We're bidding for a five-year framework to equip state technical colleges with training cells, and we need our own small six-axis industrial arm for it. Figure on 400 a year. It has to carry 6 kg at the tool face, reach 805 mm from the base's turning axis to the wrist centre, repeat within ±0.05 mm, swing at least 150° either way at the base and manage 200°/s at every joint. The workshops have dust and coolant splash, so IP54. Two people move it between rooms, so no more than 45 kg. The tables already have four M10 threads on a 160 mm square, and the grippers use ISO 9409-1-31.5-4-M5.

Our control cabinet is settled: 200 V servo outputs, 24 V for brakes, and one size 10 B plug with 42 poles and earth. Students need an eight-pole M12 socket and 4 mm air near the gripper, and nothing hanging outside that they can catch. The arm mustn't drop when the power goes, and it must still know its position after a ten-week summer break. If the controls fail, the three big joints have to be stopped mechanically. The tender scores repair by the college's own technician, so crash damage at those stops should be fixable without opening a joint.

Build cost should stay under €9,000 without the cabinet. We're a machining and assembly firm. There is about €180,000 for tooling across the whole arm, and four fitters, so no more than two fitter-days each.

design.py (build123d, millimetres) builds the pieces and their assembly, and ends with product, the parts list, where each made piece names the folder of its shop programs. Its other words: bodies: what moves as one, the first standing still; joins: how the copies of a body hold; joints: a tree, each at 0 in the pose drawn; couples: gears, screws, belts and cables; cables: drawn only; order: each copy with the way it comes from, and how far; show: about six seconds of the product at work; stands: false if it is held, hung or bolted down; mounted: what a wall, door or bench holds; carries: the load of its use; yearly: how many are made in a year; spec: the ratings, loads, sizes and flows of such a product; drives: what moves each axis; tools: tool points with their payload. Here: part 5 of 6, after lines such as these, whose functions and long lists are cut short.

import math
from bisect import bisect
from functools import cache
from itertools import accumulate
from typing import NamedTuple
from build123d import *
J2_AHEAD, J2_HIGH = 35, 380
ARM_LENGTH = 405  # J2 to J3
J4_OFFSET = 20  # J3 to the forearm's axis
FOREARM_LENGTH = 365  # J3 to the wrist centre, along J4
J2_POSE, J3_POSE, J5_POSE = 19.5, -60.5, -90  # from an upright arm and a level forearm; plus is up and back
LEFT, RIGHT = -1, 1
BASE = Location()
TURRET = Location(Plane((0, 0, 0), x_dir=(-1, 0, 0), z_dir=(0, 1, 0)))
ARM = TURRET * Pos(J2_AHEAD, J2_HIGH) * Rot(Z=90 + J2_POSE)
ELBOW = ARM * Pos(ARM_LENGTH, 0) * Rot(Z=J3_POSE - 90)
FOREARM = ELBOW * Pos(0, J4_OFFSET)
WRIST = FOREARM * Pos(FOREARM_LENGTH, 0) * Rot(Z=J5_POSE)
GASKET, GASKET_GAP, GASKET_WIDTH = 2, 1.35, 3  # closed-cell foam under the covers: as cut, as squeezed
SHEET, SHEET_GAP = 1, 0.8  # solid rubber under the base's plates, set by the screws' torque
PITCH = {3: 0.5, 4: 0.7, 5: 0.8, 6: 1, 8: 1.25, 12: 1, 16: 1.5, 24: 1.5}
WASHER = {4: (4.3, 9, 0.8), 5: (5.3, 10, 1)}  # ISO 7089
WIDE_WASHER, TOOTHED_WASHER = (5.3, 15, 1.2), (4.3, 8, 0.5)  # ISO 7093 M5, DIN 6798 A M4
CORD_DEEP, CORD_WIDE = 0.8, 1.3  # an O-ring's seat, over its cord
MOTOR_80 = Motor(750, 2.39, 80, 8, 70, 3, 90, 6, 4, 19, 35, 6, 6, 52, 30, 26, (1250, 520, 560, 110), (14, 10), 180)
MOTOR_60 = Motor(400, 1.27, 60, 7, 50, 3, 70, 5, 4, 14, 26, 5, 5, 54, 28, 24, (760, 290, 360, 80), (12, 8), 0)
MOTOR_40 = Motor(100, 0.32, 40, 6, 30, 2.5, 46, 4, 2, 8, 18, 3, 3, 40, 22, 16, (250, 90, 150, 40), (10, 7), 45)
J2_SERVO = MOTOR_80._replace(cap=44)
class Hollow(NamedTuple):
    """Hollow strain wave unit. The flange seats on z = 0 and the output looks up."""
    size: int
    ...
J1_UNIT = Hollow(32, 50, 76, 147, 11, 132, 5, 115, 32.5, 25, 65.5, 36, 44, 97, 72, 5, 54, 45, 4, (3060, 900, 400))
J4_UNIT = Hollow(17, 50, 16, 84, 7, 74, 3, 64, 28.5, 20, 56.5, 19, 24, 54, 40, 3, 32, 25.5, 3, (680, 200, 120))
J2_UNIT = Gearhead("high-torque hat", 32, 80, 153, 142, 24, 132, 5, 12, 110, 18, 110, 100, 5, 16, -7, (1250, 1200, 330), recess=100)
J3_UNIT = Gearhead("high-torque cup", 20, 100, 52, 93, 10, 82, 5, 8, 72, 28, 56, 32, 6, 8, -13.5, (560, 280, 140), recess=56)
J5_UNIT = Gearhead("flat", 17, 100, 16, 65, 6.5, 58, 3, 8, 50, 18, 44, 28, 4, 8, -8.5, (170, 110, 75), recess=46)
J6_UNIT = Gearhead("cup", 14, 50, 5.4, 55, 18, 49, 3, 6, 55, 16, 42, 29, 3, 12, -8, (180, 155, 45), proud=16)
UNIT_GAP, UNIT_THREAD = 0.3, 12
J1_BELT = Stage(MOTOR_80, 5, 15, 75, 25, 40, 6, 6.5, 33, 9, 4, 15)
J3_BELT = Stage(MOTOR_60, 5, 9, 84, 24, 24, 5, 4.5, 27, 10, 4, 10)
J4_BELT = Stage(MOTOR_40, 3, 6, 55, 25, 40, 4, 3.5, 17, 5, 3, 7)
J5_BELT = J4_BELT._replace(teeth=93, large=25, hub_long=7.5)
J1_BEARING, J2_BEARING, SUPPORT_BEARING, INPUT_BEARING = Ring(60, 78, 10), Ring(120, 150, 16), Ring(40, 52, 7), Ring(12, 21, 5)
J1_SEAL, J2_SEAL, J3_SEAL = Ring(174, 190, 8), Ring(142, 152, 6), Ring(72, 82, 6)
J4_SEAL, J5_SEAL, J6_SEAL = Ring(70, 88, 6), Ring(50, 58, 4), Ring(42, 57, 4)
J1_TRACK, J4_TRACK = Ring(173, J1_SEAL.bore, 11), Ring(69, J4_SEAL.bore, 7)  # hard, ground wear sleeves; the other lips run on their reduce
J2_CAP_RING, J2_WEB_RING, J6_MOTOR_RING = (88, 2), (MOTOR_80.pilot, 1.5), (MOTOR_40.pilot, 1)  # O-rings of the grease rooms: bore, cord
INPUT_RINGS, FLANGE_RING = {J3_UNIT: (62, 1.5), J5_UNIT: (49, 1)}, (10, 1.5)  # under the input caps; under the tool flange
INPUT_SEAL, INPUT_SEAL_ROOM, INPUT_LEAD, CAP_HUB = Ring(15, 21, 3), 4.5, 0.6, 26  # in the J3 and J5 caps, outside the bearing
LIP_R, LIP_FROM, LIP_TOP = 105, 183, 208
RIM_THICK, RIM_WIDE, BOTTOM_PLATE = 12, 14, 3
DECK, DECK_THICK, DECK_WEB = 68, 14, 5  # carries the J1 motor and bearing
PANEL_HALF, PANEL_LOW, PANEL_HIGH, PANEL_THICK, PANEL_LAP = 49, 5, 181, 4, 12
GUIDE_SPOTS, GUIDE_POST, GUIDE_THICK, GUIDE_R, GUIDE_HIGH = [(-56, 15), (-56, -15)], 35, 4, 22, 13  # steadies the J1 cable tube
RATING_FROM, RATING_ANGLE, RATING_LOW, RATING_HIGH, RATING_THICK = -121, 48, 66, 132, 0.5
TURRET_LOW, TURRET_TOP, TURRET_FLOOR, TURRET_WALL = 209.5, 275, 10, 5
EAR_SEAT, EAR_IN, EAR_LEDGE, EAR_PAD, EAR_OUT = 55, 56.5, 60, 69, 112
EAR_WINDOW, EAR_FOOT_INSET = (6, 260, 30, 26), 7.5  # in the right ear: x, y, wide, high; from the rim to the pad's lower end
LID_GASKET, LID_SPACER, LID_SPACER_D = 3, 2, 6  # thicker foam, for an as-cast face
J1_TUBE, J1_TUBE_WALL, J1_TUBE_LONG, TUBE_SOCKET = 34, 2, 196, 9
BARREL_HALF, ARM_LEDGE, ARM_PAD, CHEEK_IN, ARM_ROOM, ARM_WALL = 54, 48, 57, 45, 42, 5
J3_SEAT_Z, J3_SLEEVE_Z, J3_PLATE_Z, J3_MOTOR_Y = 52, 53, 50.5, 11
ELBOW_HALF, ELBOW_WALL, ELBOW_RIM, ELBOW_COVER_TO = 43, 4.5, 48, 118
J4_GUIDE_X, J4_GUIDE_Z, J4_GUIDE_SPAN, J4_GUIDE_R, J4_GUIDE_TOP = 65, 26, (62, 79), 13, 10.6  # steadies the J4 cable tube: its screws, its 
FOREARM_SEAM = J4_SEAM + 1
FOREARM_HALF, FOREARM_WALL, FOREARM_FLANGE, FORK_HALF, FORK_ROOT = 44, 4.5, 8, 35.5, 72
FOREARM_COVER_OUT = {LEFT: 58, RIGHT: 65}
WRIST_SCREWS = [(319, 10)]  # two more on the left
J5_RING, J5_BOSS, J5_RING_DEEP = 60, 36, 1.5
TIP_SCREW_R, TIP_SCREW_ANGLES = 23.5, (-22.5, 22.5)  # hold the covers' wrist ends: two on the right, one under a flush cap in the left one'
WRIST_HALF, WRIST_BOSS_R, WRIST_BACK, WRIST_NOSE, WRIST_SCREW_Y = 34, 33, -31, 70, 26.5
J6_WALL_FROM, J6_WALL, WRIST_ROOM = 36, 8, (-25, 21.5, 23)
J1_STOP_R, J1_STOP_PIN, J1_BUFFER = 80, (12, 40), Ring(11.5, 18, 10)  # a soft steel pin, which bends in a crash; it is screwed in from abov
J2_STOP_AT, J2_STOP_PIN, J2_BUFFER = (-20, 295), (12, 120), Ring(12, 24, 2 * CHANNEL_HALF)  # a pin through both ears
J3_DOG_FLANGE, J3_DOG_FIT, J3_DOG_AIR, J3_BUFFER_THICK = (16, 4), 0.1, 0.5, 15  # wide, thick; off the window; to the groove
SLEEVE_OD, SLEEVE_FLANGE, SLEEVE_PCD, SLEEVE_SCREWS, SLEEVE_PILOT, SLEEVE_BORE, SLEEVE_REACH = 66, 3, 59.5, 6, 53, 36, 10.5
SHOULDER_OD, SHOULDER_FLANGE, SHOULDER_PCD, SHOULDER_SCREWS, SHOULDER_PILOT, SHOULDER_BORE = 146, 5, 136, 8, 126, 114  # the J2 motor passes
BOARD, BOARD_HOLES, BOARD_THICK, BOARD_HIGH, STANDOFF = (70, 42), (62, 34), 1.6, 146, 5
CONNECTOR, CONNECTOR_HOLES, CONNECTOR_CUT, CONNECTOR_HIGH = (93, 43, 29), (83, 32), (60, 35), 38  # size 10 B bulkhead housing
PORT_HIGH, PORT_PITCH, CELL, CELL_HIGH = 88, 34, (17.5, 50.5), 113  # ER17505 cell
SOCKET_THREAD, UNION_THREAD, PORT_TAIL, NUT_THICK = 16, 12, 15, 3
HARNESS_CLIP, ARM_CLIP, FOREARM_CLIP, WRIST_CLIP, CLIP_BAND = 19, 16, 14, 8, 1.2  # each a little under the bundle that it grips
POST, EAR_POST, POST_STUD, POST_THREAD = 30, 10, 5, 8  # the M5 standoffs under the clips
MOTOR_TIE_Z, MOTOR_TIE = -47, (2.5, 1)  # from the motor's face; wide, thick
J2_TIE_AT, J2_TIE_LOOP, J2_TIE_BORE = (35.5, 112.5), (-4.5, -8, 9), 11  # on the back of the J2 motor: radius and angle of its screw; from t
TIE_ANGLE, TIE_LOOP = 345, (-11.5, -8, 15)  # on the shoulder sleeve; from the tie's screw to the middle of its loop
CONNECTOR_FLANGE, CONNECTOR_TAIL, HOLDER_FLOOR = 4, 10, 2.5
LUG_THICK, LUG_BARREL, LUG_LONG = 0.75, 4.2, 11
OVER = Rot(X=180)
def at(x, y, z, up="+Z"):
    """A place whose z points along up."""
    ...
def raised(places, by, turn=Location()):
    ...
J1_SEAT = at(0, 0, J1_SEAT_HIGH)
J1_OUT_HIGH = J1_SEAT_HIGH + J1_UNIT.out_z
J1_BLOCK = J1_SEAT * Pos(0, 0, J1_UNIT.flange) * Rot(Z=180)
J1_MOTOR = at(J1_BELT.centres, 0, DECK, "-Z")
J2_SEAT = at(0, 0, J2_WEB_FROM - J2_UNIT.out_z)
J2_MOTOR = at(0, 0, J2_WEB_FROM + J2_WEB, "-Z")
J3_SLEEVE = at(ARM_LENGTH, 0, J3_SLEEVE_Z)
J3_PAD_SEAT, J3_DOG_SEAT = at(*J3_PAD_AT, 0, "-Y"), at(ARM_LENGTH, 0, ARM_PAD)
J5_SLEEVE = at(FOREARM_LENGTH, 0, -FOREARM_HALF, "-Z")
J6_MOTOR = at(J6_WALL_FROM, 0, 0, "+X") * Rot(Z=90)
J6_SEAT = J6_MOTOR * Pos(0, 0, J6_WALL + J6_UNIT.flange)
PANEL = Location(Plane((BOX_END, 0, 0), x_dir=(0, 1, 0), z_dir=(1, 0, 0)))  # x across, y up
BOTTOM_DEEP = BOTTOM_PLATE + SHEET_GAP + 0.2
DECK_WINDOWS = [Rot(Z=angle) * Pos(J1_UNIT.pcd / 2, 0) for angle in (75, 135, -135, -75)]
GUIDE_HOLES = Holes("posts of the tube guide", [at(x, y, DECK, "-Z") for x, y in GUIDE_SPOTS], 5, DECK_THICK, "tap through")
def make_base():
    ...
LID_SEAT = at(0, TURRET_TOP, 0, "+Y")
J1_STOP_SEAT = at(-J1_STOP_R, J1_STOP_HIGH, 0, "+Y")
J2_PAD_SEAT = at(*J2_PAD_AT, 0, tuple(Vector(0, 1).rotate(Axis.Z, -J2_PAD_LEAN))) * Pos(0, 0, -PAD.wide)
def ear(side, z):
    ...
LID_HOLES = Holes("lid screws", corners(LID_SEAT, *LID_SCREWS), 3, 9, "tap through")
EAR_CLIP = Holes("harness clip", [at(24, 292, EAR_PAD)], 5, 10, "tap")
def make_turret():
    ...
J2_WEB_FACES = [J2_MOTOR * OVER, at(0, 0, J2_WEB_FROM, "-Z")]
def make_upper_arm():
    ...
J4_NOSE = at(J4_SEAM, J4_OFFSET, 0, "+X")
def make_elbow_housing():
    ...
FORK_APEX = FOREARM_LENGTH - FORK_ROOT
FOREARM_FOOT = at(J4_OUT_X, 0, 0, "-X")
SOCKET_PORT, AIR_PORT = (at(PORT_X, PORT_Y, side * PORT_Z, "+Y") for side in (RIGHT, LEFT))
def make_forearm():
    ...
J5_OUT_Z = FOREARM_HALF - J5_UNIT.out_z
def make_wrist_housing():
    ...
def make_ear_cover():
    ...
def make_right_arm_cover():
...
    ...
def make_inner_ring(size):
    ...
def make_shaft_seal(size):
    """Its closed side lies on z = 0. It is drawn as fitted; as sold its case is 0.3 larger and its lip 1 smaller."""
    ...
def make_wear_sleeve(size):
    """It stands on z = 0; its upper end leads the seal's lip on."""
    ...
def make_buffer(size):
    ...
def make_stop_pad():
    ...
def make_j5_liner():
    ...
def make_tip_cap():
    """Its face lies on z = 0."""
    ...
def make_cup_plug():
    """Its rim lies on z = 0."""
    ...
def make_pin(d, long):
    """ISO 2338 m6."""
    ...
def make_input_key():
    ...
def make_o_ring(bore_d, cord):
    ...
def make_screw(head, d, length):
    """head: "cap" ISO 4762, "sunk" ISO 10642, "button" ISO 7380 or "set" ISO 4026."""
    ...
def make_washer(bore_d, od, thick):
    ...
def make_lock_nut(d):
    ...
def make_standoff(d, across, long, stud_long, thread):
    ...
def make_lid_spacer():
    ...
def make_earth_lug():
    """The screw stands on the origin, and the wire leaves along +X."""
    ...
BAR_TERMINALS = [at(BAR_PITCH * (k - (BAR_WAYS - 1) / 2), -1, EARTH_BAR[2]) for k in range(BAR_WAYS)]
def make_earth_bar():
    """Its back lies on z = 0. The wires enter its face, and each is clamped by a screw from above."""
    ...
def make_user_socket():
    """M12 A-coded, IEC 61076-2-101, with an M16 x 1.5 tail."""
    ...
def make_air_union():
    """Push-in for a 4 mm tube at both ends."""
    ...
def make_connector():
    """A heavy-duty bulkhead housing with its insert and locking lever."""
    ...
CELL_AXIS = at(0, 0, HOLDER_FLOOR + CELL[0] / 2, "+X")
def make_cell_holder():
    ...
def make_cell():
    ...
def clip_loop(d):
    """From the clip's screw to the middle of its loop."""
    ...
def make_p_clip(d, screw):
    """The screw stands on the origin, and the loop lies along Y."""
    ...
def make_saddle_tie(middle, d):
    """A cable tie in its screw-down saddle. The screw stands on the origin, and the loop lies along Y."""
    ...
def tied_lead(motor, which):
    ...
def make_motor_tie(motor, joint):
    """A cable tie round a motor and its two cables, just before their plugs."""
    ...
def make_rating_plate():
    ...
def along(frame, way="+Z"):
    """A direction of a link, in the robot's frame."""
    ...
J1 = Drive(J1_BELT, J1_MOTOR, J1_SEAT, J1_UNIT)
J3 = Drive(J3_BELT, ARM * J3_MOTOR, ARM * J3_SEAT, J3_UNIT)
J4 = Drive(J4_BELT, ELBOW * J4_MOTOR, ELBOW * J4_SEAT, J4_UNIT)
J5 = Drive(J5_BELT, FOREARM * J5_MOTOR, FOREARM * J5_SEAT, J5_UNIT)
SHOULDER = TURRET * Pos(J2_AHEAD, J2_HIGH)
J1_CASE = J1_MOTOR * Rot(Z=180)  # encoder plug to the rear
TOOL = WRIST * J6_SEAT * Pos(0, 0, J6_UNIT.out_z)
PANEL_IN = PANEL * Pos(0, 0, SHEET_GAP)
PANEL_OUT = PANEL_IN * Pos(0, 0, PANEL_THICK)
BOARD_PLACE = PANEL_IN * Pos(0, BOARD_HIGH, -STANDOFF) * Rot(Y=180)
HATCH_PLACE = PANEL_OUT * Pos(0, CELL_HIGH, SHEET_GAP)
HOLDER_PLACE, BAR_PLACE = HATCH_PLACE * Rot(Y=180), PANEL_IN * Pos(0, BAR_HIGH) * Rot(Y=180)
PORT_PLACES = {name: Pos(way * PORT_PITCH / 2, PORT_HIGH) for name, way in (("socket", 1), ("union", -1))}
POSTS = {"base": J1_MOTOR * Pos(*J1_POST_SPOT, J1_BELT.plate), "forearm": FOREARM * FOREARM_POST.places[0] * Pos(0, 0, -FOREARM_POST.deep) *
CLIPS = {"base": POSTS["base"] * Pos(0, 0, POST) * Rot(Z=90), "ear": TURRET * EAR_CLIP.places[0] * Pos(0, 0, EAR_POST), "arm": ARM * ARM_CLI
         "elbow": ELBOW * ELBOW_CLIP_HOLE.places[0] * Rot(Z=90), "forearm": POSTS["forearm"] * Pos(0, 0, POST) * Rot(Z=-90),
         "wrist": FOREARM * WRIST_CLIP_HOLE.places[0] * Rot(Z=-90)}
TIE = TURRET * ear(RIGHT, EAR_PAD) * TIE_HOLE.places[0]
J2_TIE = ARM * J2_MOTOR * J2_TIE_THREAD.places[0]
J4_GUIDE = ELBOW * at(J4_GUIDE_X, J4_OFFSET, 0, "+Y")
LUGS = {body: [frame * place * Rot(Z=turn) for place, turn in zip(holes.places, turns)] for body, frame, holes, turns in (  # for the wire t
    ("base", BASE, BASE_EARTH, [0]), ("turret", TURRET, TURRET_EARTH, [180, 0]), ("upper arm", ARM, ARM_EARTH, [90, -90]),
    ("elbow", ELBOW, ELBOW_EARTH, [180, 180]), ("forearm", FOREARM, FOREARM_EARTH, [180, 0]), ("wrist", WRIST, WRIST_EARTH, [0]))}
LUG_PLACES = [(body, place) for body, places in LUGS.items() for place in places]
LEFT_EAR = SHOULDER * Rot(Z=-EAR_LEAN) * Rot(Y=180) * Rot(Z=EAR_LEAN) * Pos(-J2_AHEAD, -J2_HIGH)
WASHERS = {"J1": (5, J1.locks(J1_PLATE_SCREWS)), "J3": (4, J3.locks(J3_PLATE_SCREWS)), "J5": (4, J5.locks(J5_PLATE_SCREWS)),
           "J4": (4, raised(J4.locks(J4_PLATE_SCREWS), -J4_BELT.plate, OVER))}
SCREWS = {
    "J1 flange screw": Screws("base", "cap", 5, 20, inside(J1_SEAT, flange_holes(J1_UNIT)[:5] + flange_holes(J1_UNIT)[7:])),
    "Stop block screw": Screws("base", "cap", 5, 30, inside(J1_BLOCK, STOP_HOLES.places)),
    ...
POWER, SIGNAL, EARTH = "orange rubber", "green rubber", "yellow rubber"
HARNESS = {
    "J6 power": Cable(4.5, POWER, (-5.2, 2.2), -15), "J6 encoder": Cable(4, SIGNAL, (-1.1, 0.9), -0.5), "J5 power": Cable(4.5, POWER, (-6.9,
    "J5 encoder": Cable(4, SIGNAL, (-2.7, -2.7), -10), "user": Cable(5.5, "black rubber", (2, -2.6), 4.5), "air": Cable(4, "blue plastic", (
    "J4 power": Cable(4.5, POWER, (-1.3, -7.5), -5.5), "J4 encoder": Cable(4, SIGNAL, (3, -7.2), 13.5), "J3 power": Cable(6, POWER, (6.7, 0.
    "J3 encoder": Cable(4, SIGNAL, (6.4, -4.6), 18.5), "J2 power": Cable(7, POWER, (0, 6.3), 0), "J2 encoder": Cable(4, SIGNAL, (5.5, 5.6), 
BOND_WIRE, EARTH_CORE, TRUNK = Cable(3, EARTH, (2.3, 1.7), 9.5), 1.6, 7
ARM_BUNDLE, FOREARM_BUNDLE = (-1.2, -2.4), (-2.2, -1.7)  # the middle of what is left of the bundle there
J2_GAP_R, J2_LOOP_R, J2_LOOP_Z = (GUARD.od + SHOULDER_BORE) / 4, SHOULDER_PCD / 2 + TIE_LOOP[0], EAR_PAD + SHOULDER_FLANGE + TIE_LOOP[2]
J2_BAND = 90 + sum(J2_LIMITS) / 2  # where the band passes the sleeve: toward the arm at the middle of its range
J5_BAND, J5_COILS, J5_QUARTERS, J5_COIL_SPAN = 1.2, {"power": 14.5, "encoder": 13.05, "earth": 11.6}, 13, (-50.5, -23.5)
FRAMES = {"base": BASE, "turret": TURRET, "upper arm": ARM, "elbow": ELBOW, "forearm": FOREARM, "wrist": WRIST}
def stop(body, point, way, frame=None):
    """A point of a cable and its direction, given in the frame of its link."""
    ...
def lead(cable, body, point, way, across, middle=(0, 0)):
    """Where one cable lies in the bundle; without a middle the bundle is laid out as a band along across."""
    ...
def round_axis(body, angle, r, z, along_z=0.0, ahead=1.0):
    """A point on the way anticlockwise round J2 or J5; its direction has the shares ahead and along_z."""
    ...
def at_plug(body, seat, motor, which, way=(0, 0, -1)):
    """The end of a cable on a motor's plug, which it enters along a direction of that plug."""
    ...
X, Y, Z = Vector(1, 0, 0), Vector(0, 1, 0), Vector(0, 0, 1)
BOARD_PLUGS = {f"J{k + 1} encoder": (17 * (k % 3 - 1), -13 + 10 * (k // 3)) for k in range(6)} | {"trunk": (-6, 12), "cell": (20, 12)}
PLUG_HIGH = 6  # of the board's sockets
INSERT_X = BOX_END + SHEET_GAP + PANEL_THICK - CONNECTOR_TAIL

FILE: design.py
PAST_CELL, ENCODER_LANES = INSERT_X - 17, {"J2": 2.2, "J3": -6.6, "J4": 11, "J5": 6.6, "J6": -11}
BIGHT = [(72, 16, X - Z * 0.5), (88, -10, -Z), (110, -32, X), (162, -32, X), (184, -10, Z)]  # in the upper arm: the slack for J2
J2_SPIRAL = [(30, 61, 94), (110, 52, 100), (200, 45, 100), (290, 41, 100), (380, 37, 99), (470, 34, 96)]  # under the ear cover: angle, radius, z
J2_PAIR, J2_TAILS = {"power": -2, "encoder": 3.5}, {"power": [(190, 31, 85), (270, 31, 84)], "encoder": []}  # over the spiral's middle; beyond the motor's tie


def at_board(name, way=Z):
    return stop("base", (*BOARD_PLUGS[name], BOARD_THICK + PLUG_HIGH), way, BOARD_PLACE)


def at_lug(body, leaves=False):
    return stop(body, (LUG_LONG, 0, LUG_BARREL / 2), X if leaves else -X, LUGS[body][leaves])


def at_bar(terminal, way=Z):
    return stop("base", (0, 0, 0), way, BAR_PLACE * BAR_TERMINALS[terminal])


def through_clip(cable, body, name, d, way, across, middle=(0, 0)):
    """Straight through a clip; way and across are directions of its link."""
    loop = (FRAMES[body].inverse() * CLIPS[name] * Pos(clip_loop(d))).position
    return [lead(cable, body, loop + way * by, way, across, middle) for by in (-6, 6)]


def through_j1(c):
    """From the base's clip up the J1 tube, and out of the right ear's window."""
    return [lead(c, "base", (115, 0, 19), -X, -Y), *through_clip(c, "base", "base", HARNESS_CLIP, -X, -Y), lead(c, "base", (26, 3, 18), -X, -Y),
            lead(c, "base", (-2, 0, 46), Z, -Y), lead(c, "turret", (2, J1_OUT_HIGH + 2, -3), Y, X),
            *(lead(c, "turret", (EAR_WINDOW[0], EAR_WINDOW[1] - 2.5, z), Z, X) for z in (28, EAR_LEDGE))]


def round_ear(c):
    return [*through_clip(c, "turret", "ear", HARNESS_CLIP, Y, X), *to_tie(c)]


def to_tie(c):
    loop = (TURRET.inverse() * TIE * Pos(TIE_LOOP)).position
    out = X.rotate(Axis.Z, TIE_ANGLE)
    return [lead(c, "turret", (J2_AHEAD, J2_HIGH - J2_LOOP_R + 4, J2_LOOP_Z), X, -Y), lead(c, "turret", loop, Z.cross(out), out)]


def through_j2(c):
    """As a band between the shoulder sleeve and the guard, and through the bight."""
    dive = J2_BAND + math.degrees(c.lane / J2_GAP_R)
    return [round_axis("turret", dive - 24, J2_GAP_R + 1, J2_LOOP_Z - 3), *(round_axis("turret", dive, J2_GAP_R, z, -1, 0) for z in (64, 40)),
            *(lead(c, "upper arm", (x, 3, z), heading, Y, None) for x, z, heading in BIGHT)]


def to_j2_motor(which):
    """A spiral from the tie on the turret to the tie on the motor's back takes up J2; from there to its plug the cable lies still."""
    lift = J2_PAIR[which]
    way = [round_axis("turret" if angle < 250 else "upper arm", angle, r, high + lift) for angle, r, high in J2_SPIRAL]
    way += [stop("upper arm", Vector(J2_TIE_LOOP) + (0, by, lift), Y, J2_TIE) for by in (-2.4, 2.4)]
    way += [round_axis("upper arm", 90 + J2_POSE + angle, r, high) for angle, r, high in J2_TAILS[which]]
    return way + [at_plug("upper arm", ARM * J2_MOTOR, J2_SERVO, which, -Y if which == "power" else X)]


def to_j3_motor(which):
    """From the bottom of the bight along the motor, under its tie; the encoder's cable goes on past the power plug."""
    past = which == "encoder"
    way = [stop("upper arm", tied_lead(MOTOR_60, which) + Z * z, -Z, J3.seat) for z in (MOTOR_TIE_Z, MOTOR_TIE_Z - 30)[:1 + past]]
    return way + [at_plug("upper arm", J3.seat, MOTOR_60, which, Y - X * 0.6 * past)]


def up_the_arm(c):
    return [lead(c, "upper arm", (BIGHT[-1][0], 3, 4), Z, Y, None), lead(c, "upper arm", (208, 12, 46), X + Z * 1.5, Y, None),
            lead(c, "upper arm", (246, 11, 65), X, Y, None), *through_clip(c, "upper arm", "arm", ARM_CLIP, X, Y, ARM_BUNDLE)]


def through_j3(c):
    return [lead(c, "upper arm", (ARM_LENGTH - 26, 1, 72), X, Y, ARM_BUNDLE), lead(c, "upper arm", (ARM_LENGTH, 0, 50), -Z, Y, ARM_BUNDLE),
            lead(c, "elbow", (0, 0, 36), -Z, Y.rotate(Axis.Z, 76 - J3_POSE), ARM_BUNDLE)]


def round_elbow(c):
    """From J3 forward and down to the elbow's clip, which parts J3's twist from J4's."""
    return [lead(c, "elbow", point, way, -Z, FOREARM_BUNDLE) for point, way in (((24, 11, 13), (1, 0.1, 0)), ((46, -9, 13), -Y), ((24, -29.8, 11), -X))]


def through_j4(c):
    """From the elbow's clip in a slack half loop onto the axis of J4, and straight along it through the guide and the tube."""
    return [*through_clip(c, "elbow", "elbow", FOREARM_CLIP, -X, -Z, FOREARM_BUNDLE), lead(c, "elbow", (-38, -5, 5.5), Y, -Z, FOREARM_BUNDLE),
            lead(c, "elbow", (-13, J4_OFFSET, 0), X, -Z, FOREARM_BUNDLE), lead(c, "elbow", (J4_GUIDE_SPAN[0], J4_OFFSET, 0), X, Y - Z, FOREARM_BUNDLE),
            lead(c, "forearm", (FOREARM_SEAM + 8, 0, 0), X, Y, FOREARM_BUNDLE), *through_clip(c, "forearm", "forearm", FOREARM_CLIP, X, Y, FOREARM_BUNDLE)]


def tied_to_plug(body, seat, which):
    return [stop(body, tied_lead(MOTOR_40, which) + Z * MOTOR_TIE_Z, -Z + (Y * 0.4 - X * 0.2) * (which == "encoder"), seat), at_plug(body, seat, MOTOR_40, which, Y)]


def at_wrist_clip(which, by):
    """The jackets of the J6 motor's cables end in this clip."""
    loop = (FOREARM.inverse() * CLIPS["wrist"] * Pos(clip_loop(WRIST_CLIP))).position
    return stop("forearm", loop + (by, *{"power": (-1.8, 0), "encoder": (2, 0.7), "earth": (1.4, -2.8)}[which]), X)


def through_j5(which):
    """A flat band from the wrist clip, between the cover's wells and through its coil, which opens and closes as J5 turns."""
    r, (low, high) = J5_COILS[which], J5_COIL_SPAN
    slope = (high - low) / (J5_QUARTERS * math.pi / 2 * r)
    coil = [round_axis("wrist" if 2 * k > J5_QUARTERS else "forearm", 90 * k, r, low + (high - low) * k / J5_QUARTERS, slope * (k > 0)) for k in range(J5_QUARTERS + 1)]
    return [at_wrist_clip(which, 5), stop("forearm", (WRIST_SCREWS[0][0] + 5, J5_COILS["encoder"] - r, low), X), *coil]


def route(name):
    """From the base's panel through every joint up to where the cable ends. It twists on the axes of J1, J3 and J4, and winds round J2."""
    c, (axis, _, which) = HARNESS[name], name.partition(" ")
    if which == "encoder":
        lane = ENCODER_LANES[axis]
        way = [at_board(name), *(stop("base", (PAST_CELL, lane, CELL_HIGH + up), -Z) for up in (3, -6)),
               stop("base", (INSERT_X - 11, lane, CONNECTOR_HIGH + 14), -Z)]
    elif name in ("user", "air"):
        side, port = (1, "socket") if name == "user" else (-1, "union")
        way = [stop("base", (0, 0, -PORT_TAIL), -Z, PANEL_OUT * PORT_PLACES[port]), stop("base", (INSERT_X - 16.5, side * 13, DECK + 5), -Z),
               stop("base", (INSERT_X - 15, side * 13, CONNECTOR_HIGH + 8), -Z)]
    else:
        way = [lead(c, "base", (INSERT_X, 0, CONNECTOR_HIGH - 6), -X, -Y)]
    way += through_j1(c) + round_ear(c)
    if axis == "J2":
        return way + to_j2_motor(which)
    way += through_j2(c)
    if axis == "J3":
        return way[:-1] + [stop("upper arm", (190, J3_MOTOR_Y + c.lane - 16, BIGHT[-2][1]), X - Y * 0.4)] + to_j3_motor(which)
    way += up_the_arm(c) + through_j3(c)
    if axis == "J4":
        z = tied_lead(MOTOR_40, which).Y
        return way + [stop("elbow", (26, -12, z + 8), X), stop("elbow", (54, 12, z), Y), *tied_to_plug("elbow", J4.seat, which)]
    way += round_elbow(c) + through_j4(c)
    if axis == "J5":
        return way + [at_plug("forearm", J5.seat, MOTOR_40, which)]
    if axis == "J6":
        return way + [stop("forearm", (226, 2 if which == "encoder" else -2, -24), X - Z * 4), at_wrist_clip(which, -45), at_wrist_clip(which, 5)]
    return way + [stop("forearm", (SOCKET_PORT if name == "user" else AIR_PORT).position - Y * PORT_TAIL, Y)]


def wrist_bands():
    """The J6 motor's two, and the braid that earths the wrist."""
    motor = WRIST * J6_MOTOR
    braid = [stop("wrist", (J6_WALL_FROM + MOTOR_TIE_Z, 12.6, -18.4), -X), stop("wrist", (-21, 11.5, -22.8), -X), stop("wrist", (-29, 21.4, -10), Z),
             stop("wrist", (-29, 21.4, 8), Z), stop("wrist", (-33, 19.5, 19), Z - Y * 0.5)]
    return [*((J5_BAND, HARNESS[f"J6 {which}"].finish, through_j5(which) + tied_to_plug("wrist", motor, which)) for which in ("power", "encoder")),
            (J5_BAND, EARTH, [at_lug("forearm", True), at_wrist_clip("earth", -6), *through_j5("earth"), *braid, at_lug("wrist")])]


def bond_wires():
    """From the earth bar to the turret, and on from link to link; each end has a lug and a screw of its own."""
    c = BOND_WIRE
    return [(c.d, c.finish, way) for way in (
        [at_bar(-2), stop("base", (143, -13, 40), (-0.7, 0.4, -1)), *through_j1(c), stop("turret", (15, 269, 74), X + Y * 1.1), at_lug("turret")],
        [at_lug("turret", True), *round_ear(c), *through_j2(c), *up_the_arm(c), at_lug("upper arm")],
        [at_lug("upper arm", True), *through_j3(c), stop("elbow", (22, -16, 0), (1, -0.6, -0.7)), at_lug("elbow")],
        [at_lug("elbow", True), *through_j4(c), stop("forearm", (226, -10, -24), X - Z * 4), stop("forearm", (250, -16, -FOREARM_HALF - 3), X), at_lug("forearm")])]

def base_cables():
    """The J1 motor's two, the trunk from the connector to the board, the cell's lead, and the earth bar's wires from the connector, the base and the six motor cables."""
    def insert(y, z):
        return stop("base", (INSERT_X, y, CONNECTOR_HIGH + z), -X)

    def run(*stops):
        return [stop("base", point, way) for point, way in stops]

    def earth_core(jacket, terminal):
        (_, y, z), (x, lane, high) = jacket[1], at_bar(terminal)[1]
        return EARTH_CORE, EARTH, [*run(((x - 1, y, z), Z - X), ((x - 6, lane, high - 6), Z)), at_bar(terminal, -Z)]
    cell = stop("base", (CELL[1] / 2 + 1.5, 0, HOLDER_FLOOR + 0.64 * CELL[0]), Z, HOLDER_PLACE)
    slack = run(((138, -46, 102), -X), ((120, -46, 120), Z), ((138, -46, 138), X), ((152, -27, 155), Y + Z * 0.6))  # lets the hatch come 80 out
    loop = run(((PAST_CELL - 2, 41, 110), -Z), ((PAST_CELL - 2, 28, 98), -Y), ((PAST_CELL - 1, 16, 110), Z))
    window, j1_power = DECK_WINDOWS[-1].position, insert(-22, 6)
    jackets = sorted([j1_power, *(route(name)[0] for name in HARNESS if "power" in name)], key=lambda start: -start[1][1])
    return [(HARNESS["J2 power"].d, POWER, [j1_power, *run(((75, window.Y + 19, DECK - 24), -X), (window + Z * (DECK + 12), Z), (window + Z * 112, Z)),
                                            at_plug("base", J1_CASE, MOTOR_80, "power", -X)]),
            (HARNESS["J2 encoder"].d, SIGNAL, [at_board("J1 encoder"), *loop, at_plug("base", J1_CASE, MOTOR_80, "encoder", Y)]),
            (TRUNK, "grey rubber", [insert(-8, 6), *run(((INSERT_X - 16, -3, DECK - 2), Z), ((PAST_CELL - 1, -23, CELL_HIGH - 4), Z)),
                                    at_board("trunk", Y - X - Z)]),
            (1.5, "red rubber", [cell, *slack, at_board("cell", -Z)]),
            (BOND_WIRE.d, EARTH, [insert(24, -2), *run(((INSERT_X - 11, 20.5, CONNECTOR_HIGH + 10), Z)), at_bar(1, -Z)]),
            (BOND_WIRE.d, EARTH, [at_bar(2), *run(((148, 19, 58), -X + Y * 0.4), ((115, 46, DECK - 16), -X), ((60, 52, DECK - 14), -X)), at_lug("base")]),
            *(earth_core(jacket, terminal) for jacket, terminal in zip(jackets, (3, 4, 5, 6, 7, -1)))]


# ================================================================ parts list and order of assembly
def made(name, material, finish, *holes, **more):
    words = {"folder": name.lower().replace(" ", "_"), "material": material, "finish": finish, **more}
    return {name: words | ({"threads": threads(*holes)} if holes else {})}


def bought(name, sold_as, material, finish, grams, *holes, **words):
    return {name: {"bought": sold_as, "material": material, "finish": finish, "grams": grams, **({"threads": threads(*holes)} if holes else {}), **words}}


def stud(d, long):
    return {"male": True, "d": d, "pitch": PITCH[d], "from": (0, 0, 0), "to": (0, 0, -long)}


def motor_pieces(joint, m):
    sold_as = f"AC servo motor {m.frame} frame, 200 V {m.watts} W, {m.torque} N m, 6000 rpm top, 24 V brake, 17 bit absolute encoder, oil seal"
    sold_as += ", plugs and an M4 thread at the back" * bool(m.cap)
    return (bought(f"{joint} stator", sold_as, "aluminium", "black paint", m.grams[0])
            | bought(f"{joint} rotor", sold_as, "steel", "ground steel", m.grams[1], shaft_thread(m))
            | bought(f"{joint} brake", sold_as, "steel", "dark grey paint", m.grams[2], *[J2_TIE_THREAD] * bool(m.cap))
            | bought(f"{joint} encoder", sold_as, "PBT-GF30", "#b02020 plastic", m.grams[3]))


def reducer_pieces(joint, u):
    kind = "hollow unit" if isinstance(u, Hollow) else f"{u.kind} unit with crossed roller bearing"
    sold_as = f"strain wave reducer, {kind} {u.size}, {u.ratio} to 1, {u.rated} N m" + (f", bore {u.bore}" if isinstance(u, Hollow) else "")
    return (bought(f"{joint} circular spline", sold_as, "steel", "ground steel", u.grams[0], *[J2_RING_THREADS] * (u == J2_UNIT))
            | bought(f"{joint} flexspline", sold_as, "steel", "ground steel", u.grams[1], output_threads(u))
            | bought(f"{joint} wave generator", sold_as, "steel", "blackened steel", u.grams[2], *([input_threads(u)] if isinstance(u, Hollow) else [])))


def belt_pieces(joint, s, belt_grams, pulley_grams):
    belt = f"timing belt round-tooth {s.pitch} mm, {s.wide} wide, endless, {s.teeth * s.pitch} long, {s.teeth} teeth"
    wheel = f"timing pulley round-tooth {s.pitch} mm, {s.small} teeth, for {s.wide} wide, keyed bore {s.motor.shaft}"
    return (bought(f"{joint} belt", belt, "rubber", "black rubber", belt_grams, flexible=True)
            | bought(f"{joint} motor pulley", wheel, "aluminium", "aluminium", pulley_grams, set_screw_thread(s)))


def bearing_pieces(joint, size, load, outer, inner):
    sold_as = f"thin section bearing {size.bore} x {size.od} x {size.wide}, radial, {load} kN, sealed 2RS"
    return (bought(f"{joint} bearing outer ring", sold_as, "bearing steel", "ground steel", outer)
            | bought(f"{joint} bearing inner ring", sold_as, "bearing steel", "ground steel", inner))


def seal_piece(joint, size, grams):
    return bought(f"{joint} seal", f"rotary shaft seal {size.bore} x {size.od} x {size.wide}, type AS, nbr", "rubber", "black rubber", grams)


def copies(*names):
    """All copies of screws and washers, or the first of any other piece."""
    counts = {name: len(s.places) for name, s in SCREWS.items()} | {f"{joint} washer": len(places) for joint, (_, places) in WASHERS.items()}
    return [copy for name in names for copy in ([name] if name.rpartition("-")[2].isdigit() or "@" in name else [f"{name}-{k + 1}" for k in range(counts.get(name, 1))])]


def put(names, frame=None, way="+Z", travel=60):
    names = copies(*([names] if isinstance(names, str) else names))
    return {"put": names, "from": along(frame, way), "travel": travel} if frame else {"put": names}


def drive_in(name, travel=60, which=None):
    """Screws go in along their axes; those that point the same way, in one step."""
    ways = {}
    for k, place in enumerate(SCREWS[name].places):
        if which is None or k in which:
            ways.setdefault(along(place), []).append(f"{name}-{k + 1}")
    return [{"put": names, "from": way, "travel": travel} for way, names in ways.items()]


def group(name, *steps):
    return {"group": name, "steps": [step for entry in steps for step in (entry if isinstance(entry, list) else [entry])]}


def motor_of(joint):
    return [f"{joint} {part}" for part in ("stator", "rotor", "brake", "encoder")]


def reducer_of(joint):
    return [f"{joint} {part}" for part in ("circular spline", "flexspline", "wave generator")]


def bearing_of(joint, copy=1):
    return [f"{joint} bearing {ring_name} ring-{copy}" for ring_name in ("outer", "inner")]


def geared_input(joint, drive, copy):
    """On the bench a pulley's shaft takes the cap with its seal, the first bearing, the key, the O-ring, the reducer and the second bearing."""
    def on(names):
        return put(names, drive.unit_seat, "+Z", 50)
    return [group(f"{joint} cap", put(f"{joint} cap"), put(f"Input seal-{copy}", drive.unit_seat, "-Z", 10)),
            group(f"{joint} reducer", put(f"{joint} pulley"), on(f"@{joint} cap"), on(bearing_of("Input", 2 * copy - 1)), put(f"Input key-{copy}", drive.pulley, "+X", 10),
                  on(f"{joint} O-ring"), on(reducer_of(joint)), on(bearing_of("Input", 2 * copy)), on(f"End washer-{copy}"), drive_in(f"{joint} pulley screw", 20))]


def earthing(body, pieces=("Earth lug", "Toothed washer")):
    return [f"{piece}-{k + 1}" for piece in pieces for k, (on, _) in enumerate(LUG_PLACES) if on == body]


def bond(body, travel=30):
    return [*(put(earthing(body, [piece]), LUGS[body][0], "+Z", travel) for piece in ("Earth lug", "Toothed washer")), *drive_in(f"{body.capitalize()} earth screw", travel)]


def belt_drive(joint, drive):
    """A motor is screwed to its plate and takes its pulley on the bench."""
    return group(f"{joint} drive", put(f"{joint} motor plate"), put(motor_of(joint), drive.seat, "-Z", 45), drive_in(f"{joint} motor screw", 110),
                 put(f"{joint} motor pulley", drive.seat, "+Z", 40), drive_in(f"{joint} set screw", 45))


def lock_plate(joint, travel):
    return [put(f"{joint} washer", WASHERS[joint][1][0], "+Z", travel), *drive_in(f"{joint} lock screw", travel)]


def lay_belt(joint):
    return {"put": [f"{joint} belt-1"], "in_place": "wound"}


def tension(joint, travel):
    # The endless belt is slipped over its pulleys with the plate slack, and the lock screws are tightened last
    return [*lock_plate(joint, travel), lay_belt(joint)]


def assembly_order():
    benches = [
        group("J1 shaft", put("J1 input shaft"), put(bearing_of("J1"), BASE, "+Z", 110)),
        belt_drive("J1", J1), belt_drive("J3", J3), belt_drive("J4", J4), belt_drive("J5", J5),
        *geared_input("J3", J3, 1), *geared_input("J5", J5, 2),
        group("J1 stop", put("J1 stop pin"), put("J1 buffer", BASE, "-Z", 20)), group("J3 stop", put("J3 stop dog"), put("J3 buffer", ARM, "-Z", 20)),
        group("hatch", put("Cell hatch"), put("Cell holder", PANEL, "-Z", 30), drive_in("Holder screw"), put("Backup cell", PANEL, "-Z", 30)),
        group("turret", put("Turret"), put("J1 seal", BASE, "-Z", 30), put("J1 cable tube", BASE, "-Z", 40),
              put("J2 pad", TURRET * J2_PAD_SEAT, "+Z", 20), drive_in("J2 pad screw", 25),
              put("Ear post", TURRET), put("Harness clip-2", TURRET), drive_in("Ear clip screw"), bond("turret", 60)),
        group("upper arm", put("Upper arm"), put(bearing_of("J2"), ARM, "+Z", 25), put("J2 seal", ARM, "-Z", 20), put("J2 web O-ring-2", ARM, "-Z"),
              put(reducer_of("J2"), ARM, "-Z", 60), drive_in("J2 spline screw", 90), put("J2 web O-ring-1", ARM, "+Z", 70),
              put("Arm clip", ARM), drive_in("Arm clip screw"), bond("upper arm"), drive_in("Cheek plug"), drive_in("Lifting plug", 20)),
        group("J2 cap", put("J2 cap"), put("J2 O-ring", ARM, "+Z", 10)),
        group("J3 sleeve", put("Support sleeve-1"), put(bearing_of("J3"), ARM, "-Z", 15)),
        group("J5 sleeve", put("Support sleeve-2"), put("J5 liner", FOREARM, "-Z", 25), put(bearing_of("J5"), FOREARM, "+Z", 15)),
        group("J4 reducer", put(reducer_of("J4")), put("Wrist pulley-1", ELBOW, "-X", 15), drive_in("J4 pulley screw", 20)),
        group("forearm", put("Forearm"), put("J4 cable tube", FOREARM, "-X", 20), put(["User socket-2", "Air union-2"], FOREARM, "+Y", 30),
              put("J4 wear sleeve", FOREARM, "-X", 85), put("Wrist clip", FOREARM, "-Z", 20), drive_in("Wrist clip screw"), bond("forearm")),
        group("wrist", put("Wrist housing"), put("Cup plug", WRIST, "+Z", 20), put("J5 seal", WRIST, "+Z", 10)),
        # The J6 unit comes with its wave generator apart: the pin is pressed first, with the floor of the open cup on an anvil, so that no bearing takes the force.
        group("J6 reducer", put(["J6 circular spline", "J6 flexspline"]), put("Flange pin", WRIST, "+X", 15), put("J6 wave generator", WRIST, "-X", 20)),
        group("flange", put("Tool flange"), put("Flange O-ring", WRIST, "-X", 15)),
        group("elbow and wrist", put("Elbow housing"), put("J3 seal", ELBOW, "-Z", 20), put("@J4 reducer", ELBOW, "+X", 80), drive_in("J4 flange screw"),
              put("J4 seal", ELBOW, "+X", 20), put("J3 pad", ELBOW, "-Y", 20), drive_in("J3 pad screw", 25), bond("elbow", 110),
              put("Elbow clip", ELBOW, "+Y", 110), drive_in("Elbow clip screw", 110), put("J4 tube guide", ELBOW, "+Y", 60), drive_in("J4 guide screw"),
              # The J4 belt goes in between the guide and the reducer's pulley, and the motor's pulley is hooked into it.
              lay_belt("J4"), put("@J4 drive", ELBOW, "+Y", 60), lock_plate("J4", 140), {"put": ["Motor tie-1"], "in_place": "tied"},
              put("@forearm", ELBOW, "+X", 90), drive_in("J4 output screw", 270), put("Fork plug", FOREARM, "+X", 125),
              put("Clip post-2", FOREARM, "-Z", 100), put("Forearm clip", FOREARM, "-Z", 70), drive_in("Forearm clip screw", 70),
              put("@wrist", FOREARM, "+X", 90), put("@J5 reducer", FOREARM, "+Z", 30), drive_in("J5 flange screw"), drive_in("J5 output screw", 90),
              put("@J5 sleeve", FOREARM, "-Z", 30), drive_in("J5 sleeve screw"),
              put("@J5 drive", FOREARM, "+Z", 90), tension("J5", 30),
              put("@J6 reducer", WRIST, "+X", 40), drive_in("J6 flange screw"), put("J6 O-ring", WRIST, "-X", 80),
              put(motor_of("J6"), WRIST, "-X", 100), drive_in("J6 motor screw", 100), {"put": ["Motor tie-2"], "in_place": "tied"}, bond("wrist"),
              drive_in("J6 end screw"), put("J6 seal", WRIST, "+X", 20), put("@flange", WRIST, "+X", 20), drive_in("Tool flange screw")),
        group("panel", put("Connector panel"), put("Connector", PANEL, "+Z", 25), drive_in("Connector screw"), put(["User socket-1", "Air union-1"], PANEL, "+Z", 30),
              put(["Socket nut", "Union nut"], PANEL, "-Z", 30), drive_in("Earth screw"), put("Earth bar", PANEL, "-Z", 30), drive_in("Earth bar screw"),
              put([f"Standoff-{k + 1}" for k in range(4)], PANEL, "-Z", 30), put("Encoder board", PANEL, "-Z", 30), drive_in("Board screw"))]
    line = group(
        "line", put("Base"), put("J1 wear sleeve", BASE, "+Z", 20), put(reducer_of("J1"), BASE, "+Z", 80), drive_in("J1 flange screw"),
        put("J1 stop block", BASE, "+Z", 30), drive_in("Stop block screw"), bond("base", 90),
        put("@J1 shaft", BASE, "-Z", 180), drive_in("J1 shaft screw", 180), put("@J1 drive", BASE, "-Z", 190), tension("J1", 90),
        put(["Guide post-1", "Guide post-2"], BASE, "-Z", 80), put("J1 tube guide", BASE, "-Z"), drive_in("Guide screw"),
        put("Clip post-1", BASE, "-Z", 80), put("Harness clip-1", BASE, "-Z", 45), drive_in("Base clip screw"),
        put("@turret", BASE, "+Z", 200), drive_in("J1 output screw", 250), put("@J1 stop", BASE, "+Z", 60), put("Lid gasket", BASE, "+Z", 200),
        put([f"Lid spacer-{k + 1}" for k in range(4)], BASE, "+Z", 200), put("Turret lid", BASE, "+Z", 200), drive_in("Lid screw", 200),
        put("J2 buffer", TURRET, "-X", 80), put("J2 stop pin", TURRET, "-Z", 140),
        # The sleeve carries the arm until the cap has centred the J2 ring; its own screws are tightened after the ring's.
        put("@upper arm", ARM, "+X", 200), put("Shoulder sleeve", ARM, "+Z", 80), put(motor_of("J2"), ARM, "+Z", 150), drive_in("J2 motor screw", 130), drive_in("J2 end screw"),
        put("@J2 cap", ARM, "-Z", 30), drive_in("J2 cap screw"), drive_in("J2 ring screw"), drive_in("J2 sleeve screw"),
        put("J2 cable guard", ARM, "+Z", 100), drive_in("Guard screw"), put("Harness tie", ARM, "+Z", 40), drive_in("Tie screw"),
        put("J2 motor tie", ARM, "+Z", 40), drive_in("J2 tie screw"),
        put("@elbow and wrist", ARM, "-Y", 200), put("@J3 reducer", ARM, "-Z", 50), drive_in("J3 flange screw"), drive_in("J3 output screw", 110),
        put("@J3 sleeve", ARM, "+Z", 30), drive_in("J3 sleeve screw"), put("@J3 stop", ARM, "+Z", 35), drive_in("J3 stop screw"),
        put("@J3 drive", ARM, "-Z", 120), tension("J3", 40), {"put": ["J3 motor tie-1"], "in_place": "tied"},
        put("Panel gasket", PANEL, "+Z", 20), put("@panel", PANEL, "+Z", 40), drive_in("Panel screw"),
        put("Hatch gasket", PANEL, "+Z", 20), put("@hatch", PANEL, "+Z", 40), drive_in("Hatch screw"),
        put("Bottom gasket", BASE, "-Z", 20), put("Bottom plate", BASE, "-Z", 20), drive_in("Bottom screw"),
        put("Ear gasket-1", TURRET, "+Z", 60), put("Ear cover-1", TURRET, "+Z", 60), put("Ear gasket-2", TURRET, "-Z", 60), put("Ear cover-2", TURRET, "-Z", 60),
        drive_in("Ear cover screw", 25), put("Arm gasket-1", ARM, "+Z", 40), put("Right arm cover", ARM, "+Z", 40), put("Arm gasket-2", ARM, "-Z", 40),
        put("Left arm cover", ARM, "-Z", 40), drive_in("Arm cover screw", 25),
        put("Elbow end gasket", ELBOW, "+Y", 40), put("Elbow gasket", ELBOW, "+Y", 40), put("Elbow cover", ELBOW, "+Y", 40), drive_in("Elbow cover screw"),
        put("Right forearm gasket", FOREARM, "+Z", 30), put("Right forearm cover", FOREARM, "+Z", 30), put("Left forearm gasket", FOREARM, "-Z", 30),
        put("Left forearm cover", FOREARM, "-Z", 30), drive_in("Forearm cover screw"), drive_in("Fork cover screw"), drive_in("Left tip screw"), drive_in("Right tip screw"),
        put("Tip cap", FOREARM, "-Z", 10), put("Wrist gasket", WRIST, "-X", 30), put("Wrist cover", WRIST, "-X", 30), drive_in("Wrist cover screw"),
        put("Rating plate", Rot(Z=RATING_FROM + RATING_ANGLE / 2), "+X", 20))
    return benches + line["steps"]


def hinge(name, on, moves, place, way="+Z", limits=None, pose=0):
    words = {"name": name, "type": "hinge", "on": on, "moves": moves, "at": tuple(place.position), "axis": along(place, way)}
    return words | ({"range": [limit - pose for limit in limits]} if limits else {})


def gearing(joint, follower, ratio):
    return {"follows": f"{joint} {follower}", "drive": joint, "ratio": ratio, "between": [f"{joint} wave generator-1", f"{joint} flexspline-1"], "unit": True}


def belting(joint, wheel):
    return {"follows": f"{joint} rotor", "drive": f"{joint} input", "between": [f"{joint} motor pulley-1", wheel], "belt": f"{joint} belt-1"}


if __name__ == "__main__":
    ear_cover, ear_gasket, arm_gasket = make_ear_cover(), make_ear_gasket(), make_arm_gasket()
    support_sleeve, user_socket, air_union = make_support_sleeve(), make_user_socket(), make_air_union()
    harness_clip, earth_lug, lid_spacer, washer = make_p_clip(HARNESS_CLIP, 5), make_earth_lug(), make_lid_spacer(), {d: make_washer(*size) for d, size in WASHER.items()}
    standoff, clip_post = make_standoff(3, 5.5, STANDOFF, PANEL_THICK, STANDOFF - 0.8), make_standoff(5, 8, POST, POST_STUD, POST_THREAD)
    stator, rotor, brake, encoder = ({m: make(m) for m in (MOTOR_80, J2_SERVO, MOTOR_60, MOTOR_40)} for make in (make_stator, make_rotor, make_brake, make_encoder))
    support_outer, support_inner, input_outer, input_inner = (make(size) for size in (SUPPORT_BEARING, INPUT_BEARING) for make in (make_outer_ring, make_inner_ring))
    input_key, end_washer, toothed_washer, motor_tie = make_input_key(), make_washer(*WIDE_WASHER), make_washer(*TOOTHED_WASHER), make_motor_tie(MOTOR_40, "J4")
    guide_post, stop_pad, web_ring = make_standoff(5, 8, GUIDE_POST, 2 * POST_STUD, POST_THREAD), make_stop_pad(), make_o_ring(*J2_WEB_RING)
    input_seal, small_clip = make_shaft_seal(INPUT_SEAL), make_p_clip(FOREARM_CLIP, 5)
    screw = {name: make_screw(s.head, s.d, s.length) for name, s in SCREWS.items()}
    j2_bearing, j3_bearing = ARM * Pos(0, 0, EAR_PAD - SHOULDER_REACH) * OVER, ARM * J3_SLEEVE * Pos(0, 0, -SLEEVE_REACH) * OVER
    j5_bearing, j6_motor = FOREARM * J5_SLEEVE * Pos(0, 0, -SLEEVE_REACH) * OVER, WRIST * J6_MOTOR
    assembly = Compound(children=[
        BASE * make_base(),  # Base-1
        TURRET * make_turret(),  # Turret-1
        ARM * make_upper_arm(),  # Upper arm-1
        ELBOW * make_elbow_housing(),  # Elbow housing-1
        FOREARM * make_forearm(),  # Forearm-1
        WRIST * make_wrist_housing(),  # Wrist housing-1
        TOOL * make_tool_flange(),  # Tool flange-1
        TURRET * ear_cover,  # Ear cover-1
        LEFT_EAR * ear_cover,  # Ear cover-2
        ARM * make_right_arm_cover(),  # Right arm cover-1
        ARM * make_left_arm_cover(),  # Left arm cover-1
        ELBOW * make_elbow_cover(),  # Elbow cover-1
        FOREARM * make_right_forearm_cover(),  # Right forearm cover-1
        FOREARM * OVER * make_left_forearm_cover(),  # Left forearm cover-1
        FOREARM * OVER * Pos(FOREARM_LENGTH + TIP_SCREW_R, 0, FOREARM_COVER_OUT[LEFT] - J5_RING_DEEP) * make_tip_cap(),  # Tip cap-1
        WRIST * make_wrist_cover(),  # Wrist cover-1
        TURRET * Pos(0, 0, EAR_LEDGE) * ear_gasket,  # Ear gasket-1
        LEFT_EAR * Pos(0, 0, EAR_LEDGE) * ear_gasket,  # Ear gasket-2
        ARM * Pos(0, 0, ARM_LEDGE) * arm_gasket,  # Arm gasket-1
        ARM * Pos(0, 0, -ARM_LEDGE - GASKET) * arm_gasket,  # Arm gasket-2
        ELBOW * ELBOW_GASKET * make_elbow_gasket(),  # Elbow gasket-1
        ELBOW * ELBOW_END_GASKET * make_elbow_end_gasket(),  # Elbow end gasket-1
        FOREARM * Pos(0, 0, FOREARM_HALF) * make_right_forearm_gasket(),  # Right forearm gasket-1
        FOREARM * OVER * Pos(0, 0, FOREARM_HALF) * make_left_forearm_gasket(),  # Left forearm gasket-1
        WRIST * WRIST_GASKET * make_wrist_gasket(),  # Wrist gasket-1
        PANEL * make_panel_gasket(),  # Panel gasket-1
        Pos(0, 0, BOTTOM_DEEP - SHEET) * make_bottom_gasket(),  # Bottom gasket-1
        Pos(0, 0, BOTTOM_DEEP - SHEET_GAP - BOTTOM_PLATE) * make_bottom_plate(),  # Bottom plate-1
        Rot(Z=RATING_FROM) * make_rating_plate(),  # Rating plate-1
        PANEL_IN * make_connector_panel(),  # Connector panel-1
        PANEL_OUT * Pos(0, CONNECTOR_HIGH) * make_connector(),  # Connector-1
        PANEL_OUT * PORT_PLACES["socket"] * user_socket,  # User socket-1
        FOREARM * SOCKET_PORT * user_socket,  # User socket-2
        PANEL_OUT * PORT_PLACES["union"] * air_union,  # Air union-1
        FOREARM * AIR_PORT * air_union,  # Air union-2
        PANEL_IN * PORT_PLACES["socket"] * OVER * make_lock_nut(SOCKET_THREAD),  # Socket nut-1
        PANEL_IN * PORT_PLACES["union"] * OVER * make_lock_nut(UNION_THREAD),  # Union nut-1
        BAR_PLACE * make_earth_bar(),  # Earth bar-1
        *[place * earth_lug for _, place in LUG_PLACES],  # Earth lug
        *[place * Pos(0, 0, LUG_THICK) * toothed_washer for _, place in LUG_PLACES],  # Toothed washer
        *[BOARD_PLACE * Pos(x, y, -STANDOFF) * standoff for x, y in BOARD_SPOTS],  # Standoff
        BOARD_PLACE * make_encoder_board(),  # Encoder board-1
        PANEL_OUT * Pos(0, CELL_HIGH) * make_hatch_gasket(),  # Hatch gasket-1
        HATCH_PLACE * make_cell_hatch(),  # Cell hatch-1
        HOLDER_PLACE * make_cell_holder(),  # Cell holder-1
        HOLDER_PLACE * CELL_AXIS * make_cell(),  # Backup cell-1
        *[place * clip_post for place in POSTS.values()],  # Clip post
        TURRET * EAR_CLIP.places[0] * make_standoff(5, 8, EAR_POST, POST_THREAD, POST_THREAD),  # Ear post-1
        *[CLIPS[name] * harness_clip for name in ("base", "ear")],  # Harness clip
        CLIPS["arm"] * make_p_clip(ARM_CLIP, 5),  # Arm clip-1
        *[seat * Pos(0, 0, MOTOR_TIE_Z) * motor_tie for seat in (J4.seat, j6_motor)],  # Motor tie
        J3.seat * Pos(0, 0, MOTOR_TIE_Z) * make_motor_tie(MOTOR_60, "J3"),  # J3 motor tie-1
        J2_TIE * make_saddle_tie(J2_TIE_LOOP, J2_TIE_BORE),  # J2 motor tie-1
        TIE * make_saddle_tie(TIE_LOOP, HARNESS_CLIP),  # Harness tie-1
        CLIPS["elbow"] * small_clip,  # Elbow clip-1
        CLIPS["forearm"] * small_clip,  # Forearm clip-1
        CLIPS["wrist"] * make_p_clip(WRIST_CLIP, 4),  # Wrist clip-1
        J1_SEAT * make_hollow_housing(J1_UNIT),  # J1 circular spline-1
        J1_SEAT * make_hollow_output(J1_UNIT),  # J1 flexspline-1
        J1.input * make_hollow_input(J1_UNIT),  # J1 wave generator-1
        J1.pulley * make_j1_input_shaft(),  # J1 input shaft-1
        Pos(0, 0, DECK) * make_outer_ring(J1_BEARING),  # J1 bearing outer ring-1
        Pos(0, 0, DECK) * make_inner_ring(J1_BEARING),  # J1 bearing inner ring-1
        Pos(0, 0, TURRET_LOW + J1_SEAL.wide + 1) * OVER * make_shaft_seal(J1_SEAL),  # J1 seal-1
        Pos(0, 0, J1_OUT_HIGH + TUBE_SOCKET - J1_TUBE_LONG) * make_j1_cable_tube(),  # J1 cable tube-1
        *[place * guide_post for place in GUIDE_HOLES.places],  # Guide post
        Pos(0, 0, DECK - GUIDE_POST) * make_j1_tube_guide(),  # J1 tube guide-1
        Pos(0, 0, LIP_TOP) * make_wear_sleeve(J1_TRACK),  # J1 wear sleeve-1
        J1_BLOCK * make_j1_stop_block(),  # J1 stop block-1
        TURRET * J1_STOP_SEAT * make_j1_stop_pin(),  # J1 stop pin-1
        TURRET * J1_STOP_SEAT * Pos(0, 0, 1 - J1_STOP_PIN[1]) * make_buffer(J1_BUFFER),  # J1 buffer-1
        TURRET * at(*J2_STOP_AT, -J2_STOP_PIN[1] / 2) * make_pin(*J2_STOP_PIN),  # J2 stop pin-1
        TURRET * at(*J2_STOP_AT, -J2_BUFFER.wide / 2) * make_buffer(J2_BUFFER),  # J2 buffer-1
        TURRET * J2_PAD_SEAT * stop_pad,  # J2 pad-1
        ELBOW * J3_PAD_SEAT * stop_pad,  # J3 pad-1
        ARM * J3_DOG_SEAT * J3_DOG_TURN * make_j3_stop_dog(),  # J3 stop dog-1
        ARM * Pos(ARM_LENGTH, 0, CHEEK_IN - J3_BUFFER_THICK) * make_j3_buffer(),  # J3 buffer-1
        TURRET * LID_SEAT * make_lid_gasket(),  # Lid gasket-1
        *[TURRET * place * lid_spacer for place in LID_HOLES.places],  # Lid spacer
        TURRET * LID_SEAT * Pos(0, 0, LID_SPACER) * make_turret_lid(),  # Turret lid-1
        J1_MOTOR * make_j1_motor_plate(),  # J1 motor plate-1
        J1_CASE * stator[MOTOR_80],  # J1 stator-1
        J1.rotor * rotor[MOTOR_80],  # J1 rotor-1
        J1_CASE * brake[MOTOR_80],  # J1 brake-1
        J1_CASE * encoder[MOTOR_80],  # J1 encoder-1

        J1.rotor * make_motor_pulley(J1_BELT),  # J1 motor pulley-1
        J1.belt * make_belt(J1_BELT),  # J1 belt-1
        SHOULDER * J2_SEAT * make_gear_housing(J2_UNIT),  # J2 circular spline-1
        ARM * J2_SEAT * make_gear_output(J2_UNIT),  # J2 flexspline-1
        ARM * J2_SEAT * make_wave_generator(J2_UNIT, MOTOR_80),  # J2 wave generator-1
        ARM * J2_MOTOR * stator[J2_SERVO],  # J2 stator-1
        ARM * J2_MOTOR * rotor[J2_SERVO],  # J2 rotor-1
        ARM * J2_MOTOR * brake[J2_SERVO],  # J2 brake-1
        ARM * J2_MOTOR * encoder[J2_SERVO],  # J2 encoder-1
        ARM * Pos(0, 0, J2_SEAL.wide + 0.5 - BARREL_HALF) * OVER * make_shaft_seal(J2_SEAL),  # J2 seal-1
        TURRET * ear(LEFT, EAR_PAD) * make_j2_cap(),  # J2 cap-1
        TURRET * ear(LEFT, EAR_PAD - CAP_LONG + (CAP_REBATE[1] - CAP_AIR) / 2) * make_o_ring(*J2_CAP_RING),  # J2 O-ring-1
        *[ARM * place * web_ring for place in raised(J2_WEB_FACES, -CORD_DEEP * J2_WEB_RING[1] / 2)],  # J2 web O-ring
        TURRET * ear(RIGHT, EAR_PAD + SHOULDER_FLANGE) * make_j2_cable_guard(),  # J2 cable guard-1
        TURRET * ear(RIGHT, EAR_PAD) * make_shoulder_sleeve(),  # Shoulder sleeve-1
        j2_bearing * make_outer_ring(J2_BEARING),  # J2 bearing outer ring-1
        j2_bearing * make_inner_ring(J2_BEARING),  # J2 bearing inner ring-1
        J3.unit_seat * make_gear_housing(J3_UNIT),  # J3 circular spline-1
        ELBOW * Pos(0, 0, -J3_SEAT_Z) * make_gear_output(J3_UNIT),  # J3 flexspline-1
        J3.input * make_wave_generator(J3_UNIT),  # J3 wave generator-1
        J3.pulley * make_j3_pulley(),  # J3 pulley-1
        J3.cap * make_j3_cap(),  # J3 cap-1
        J3.o_ring * make_o_ring(*INPUT_RINGS[J3_UNIT]),  # J3 O-ring-1
        *[drive.seal * input_seal for drive in (J3, J5)],  # Input seal
        *[place * input_outer for place in J3.bearings + J5.bearings],  # Input bearing outer ring
        *[place * input_inner for place in J3.bearings + J5.bearings],  # Input bearing inner ring
        *[drive.pulley * KEY_SEAT * input_key for drive in (J3, J5)],  # Input key
        *[drive.shaft_end * end_washer for drive in (J3, J5)],  # End washer
        ELBOW * Pos(0, 0, J3_SEAL.wide + 0.5 - ELBOW_HALF) * OVER * make_shaft_seal(J3_SEAL),  # J3 seal-1
        ARM * J3_SLEEVE * support_sleeve,  # Support sleeve-1
        j3_bearing * support_outer,  # J3 bearing outer ring-1
        j3_bearing * support_inner,  # J3 bearing inner ring-1
        J3.seat * make_j3_motor_plate(),  # J3 motor plate-1
        J3.seat * stator[MOTOR_60],  # J3 stator-1
        J3.rotor * rotor[MOTOR_60],  # J3 rotor-1
        J3.seat * brake[MOTOR_60],  # J3 brake-1
        J3.seat * encoder[MOTOR_60],  # J3 encoder-1
        J3.rotor * make_motor_pulley(J3_BELT),  # J3 motor pulley-1
        J3.belt * make_belt(J3_BELT),  # J3 belt-1
        J4.unit_seat * make_hollow_housing(J4_UNIT),  # J4 circular spline-1
        J4.unit_seat * make_hollow_output(J4_UNIT),  # J4 flexspline-1
        J4.input * make_hollow_input(J4_UNIT),  # J4 wave generator-1
        J4.pulley * make_wrist_pulley(),  # Wrist pulley-1
        ELBOW * J4_NOSE * OVER * make_shaft_seal(J4_SEAL),  # J4 seal-1
        FOREARM * at(FOREARM_SEAM, 0, 0, "-X") * make_wear_sleeve(J4_TRACK),  # J4 wear sleeve-1
        FOREARM * FOREARM_FOOT * Pos(0, 0, -FOREARM_FLANGE) * make_j4_cable_tube(),  # J4 cable tube-1
        J4_GUIDE * make_j4_tube_guide(),  # J4 tube guide-1
        FOREARM * at(FORK_APEX, 0, 0, "+X") * make_fork_plug(),  # Fork plug-1
        J4.seat * make_j4_motor_plate(),  # J4 motor plate-1
        J4.seat * stator[MOTOR_40],  # J4 stator-1
        J4.rotor * rotor[MOTOR_40],  # J4 rotor-1
        J4.seat * brake[MOTOR_40],  # J4 brake-1
        J4.seat * encoder[MOTOR_40],  # J4 encoder-1
        J4.rotor * make_motor_pulley(J4_BELT),  # J4 motor pulley-1
        J4.belt * make_belt(J4_BELT),  # J4 belt-1
        J5.unit_seat * make_gear_housing(J5_UNIT),  # J5 circular spline-1
        WRIST * at(0, 0, FOREARM_HALF, "-Z") * make_gear_output(J5_UNIT),  # J5 flexspline-1
        J5.input * make_wave_generator(J5_UNIT),  # J5 wave generator-1
        J5.pulley * make_j5_pulley(),  # J5 pulley-1
        J5.cap * make_j5_cap(),  # J5 cap-1
        J5.o_ring * make_o_ring(*INPUT_RINGS[J5_UNIT]),  # J5 O-ring-1
        WRIST * Pos(0, 0, J5_OUT_Z - UNIT_GAP) * make_cup_plug(),  # Cup plug-1
        WRIST * at(0, 0, WRIST_HALF, "-Z") * make_shaft_seal(J5_SEAL),  # J5 seal-1
        FOREARM * J5_SLEEVE * support_sleeve,  # Support sleeve-2
        FOREARM * J5_SLEEVE * Pos(0, 0, -SLEEVE_REACH - SUPPORT_BEARING.wide) * make_j5_liner(),  # J5 liner-1
        j5_bearing * support_outer,  # J5 bearing outer ring-1
        j5_bearing * support_inner,  # J5 bearing inner ring-1
        J5.seat * make_j5_motor_plate(),  # J5 motor plate-1
        J5.seat * stator[MOTOR_40],  # J5 stator-1
        J5.rotor * rotor[MOTOR_40],  # J5 rotor-1
        J5.seat * brake[MOTOR_40],  # J5 brake-1
        J5.seat * encoder[MOTOR_40],  # J5 encoder-1
        J5.rotor * make_motor_pulley(J5_BELT),  # J5 motor pulley-1
        J5.belt * make_belt(J5_BELT),  # J5 belt-1
        WRIST * J6_SEAT * make_gear_housing(J6_UNIT),  # J6 circular spline-1
        WRIST * J6_SEAT * make_gear_output(J6_UNIT),  # J6 flexspline-1
        WRIST * J6_SEAT * make_wave_generator(J6_UNIT, MOTOR_40),  # J6 wave generator-1
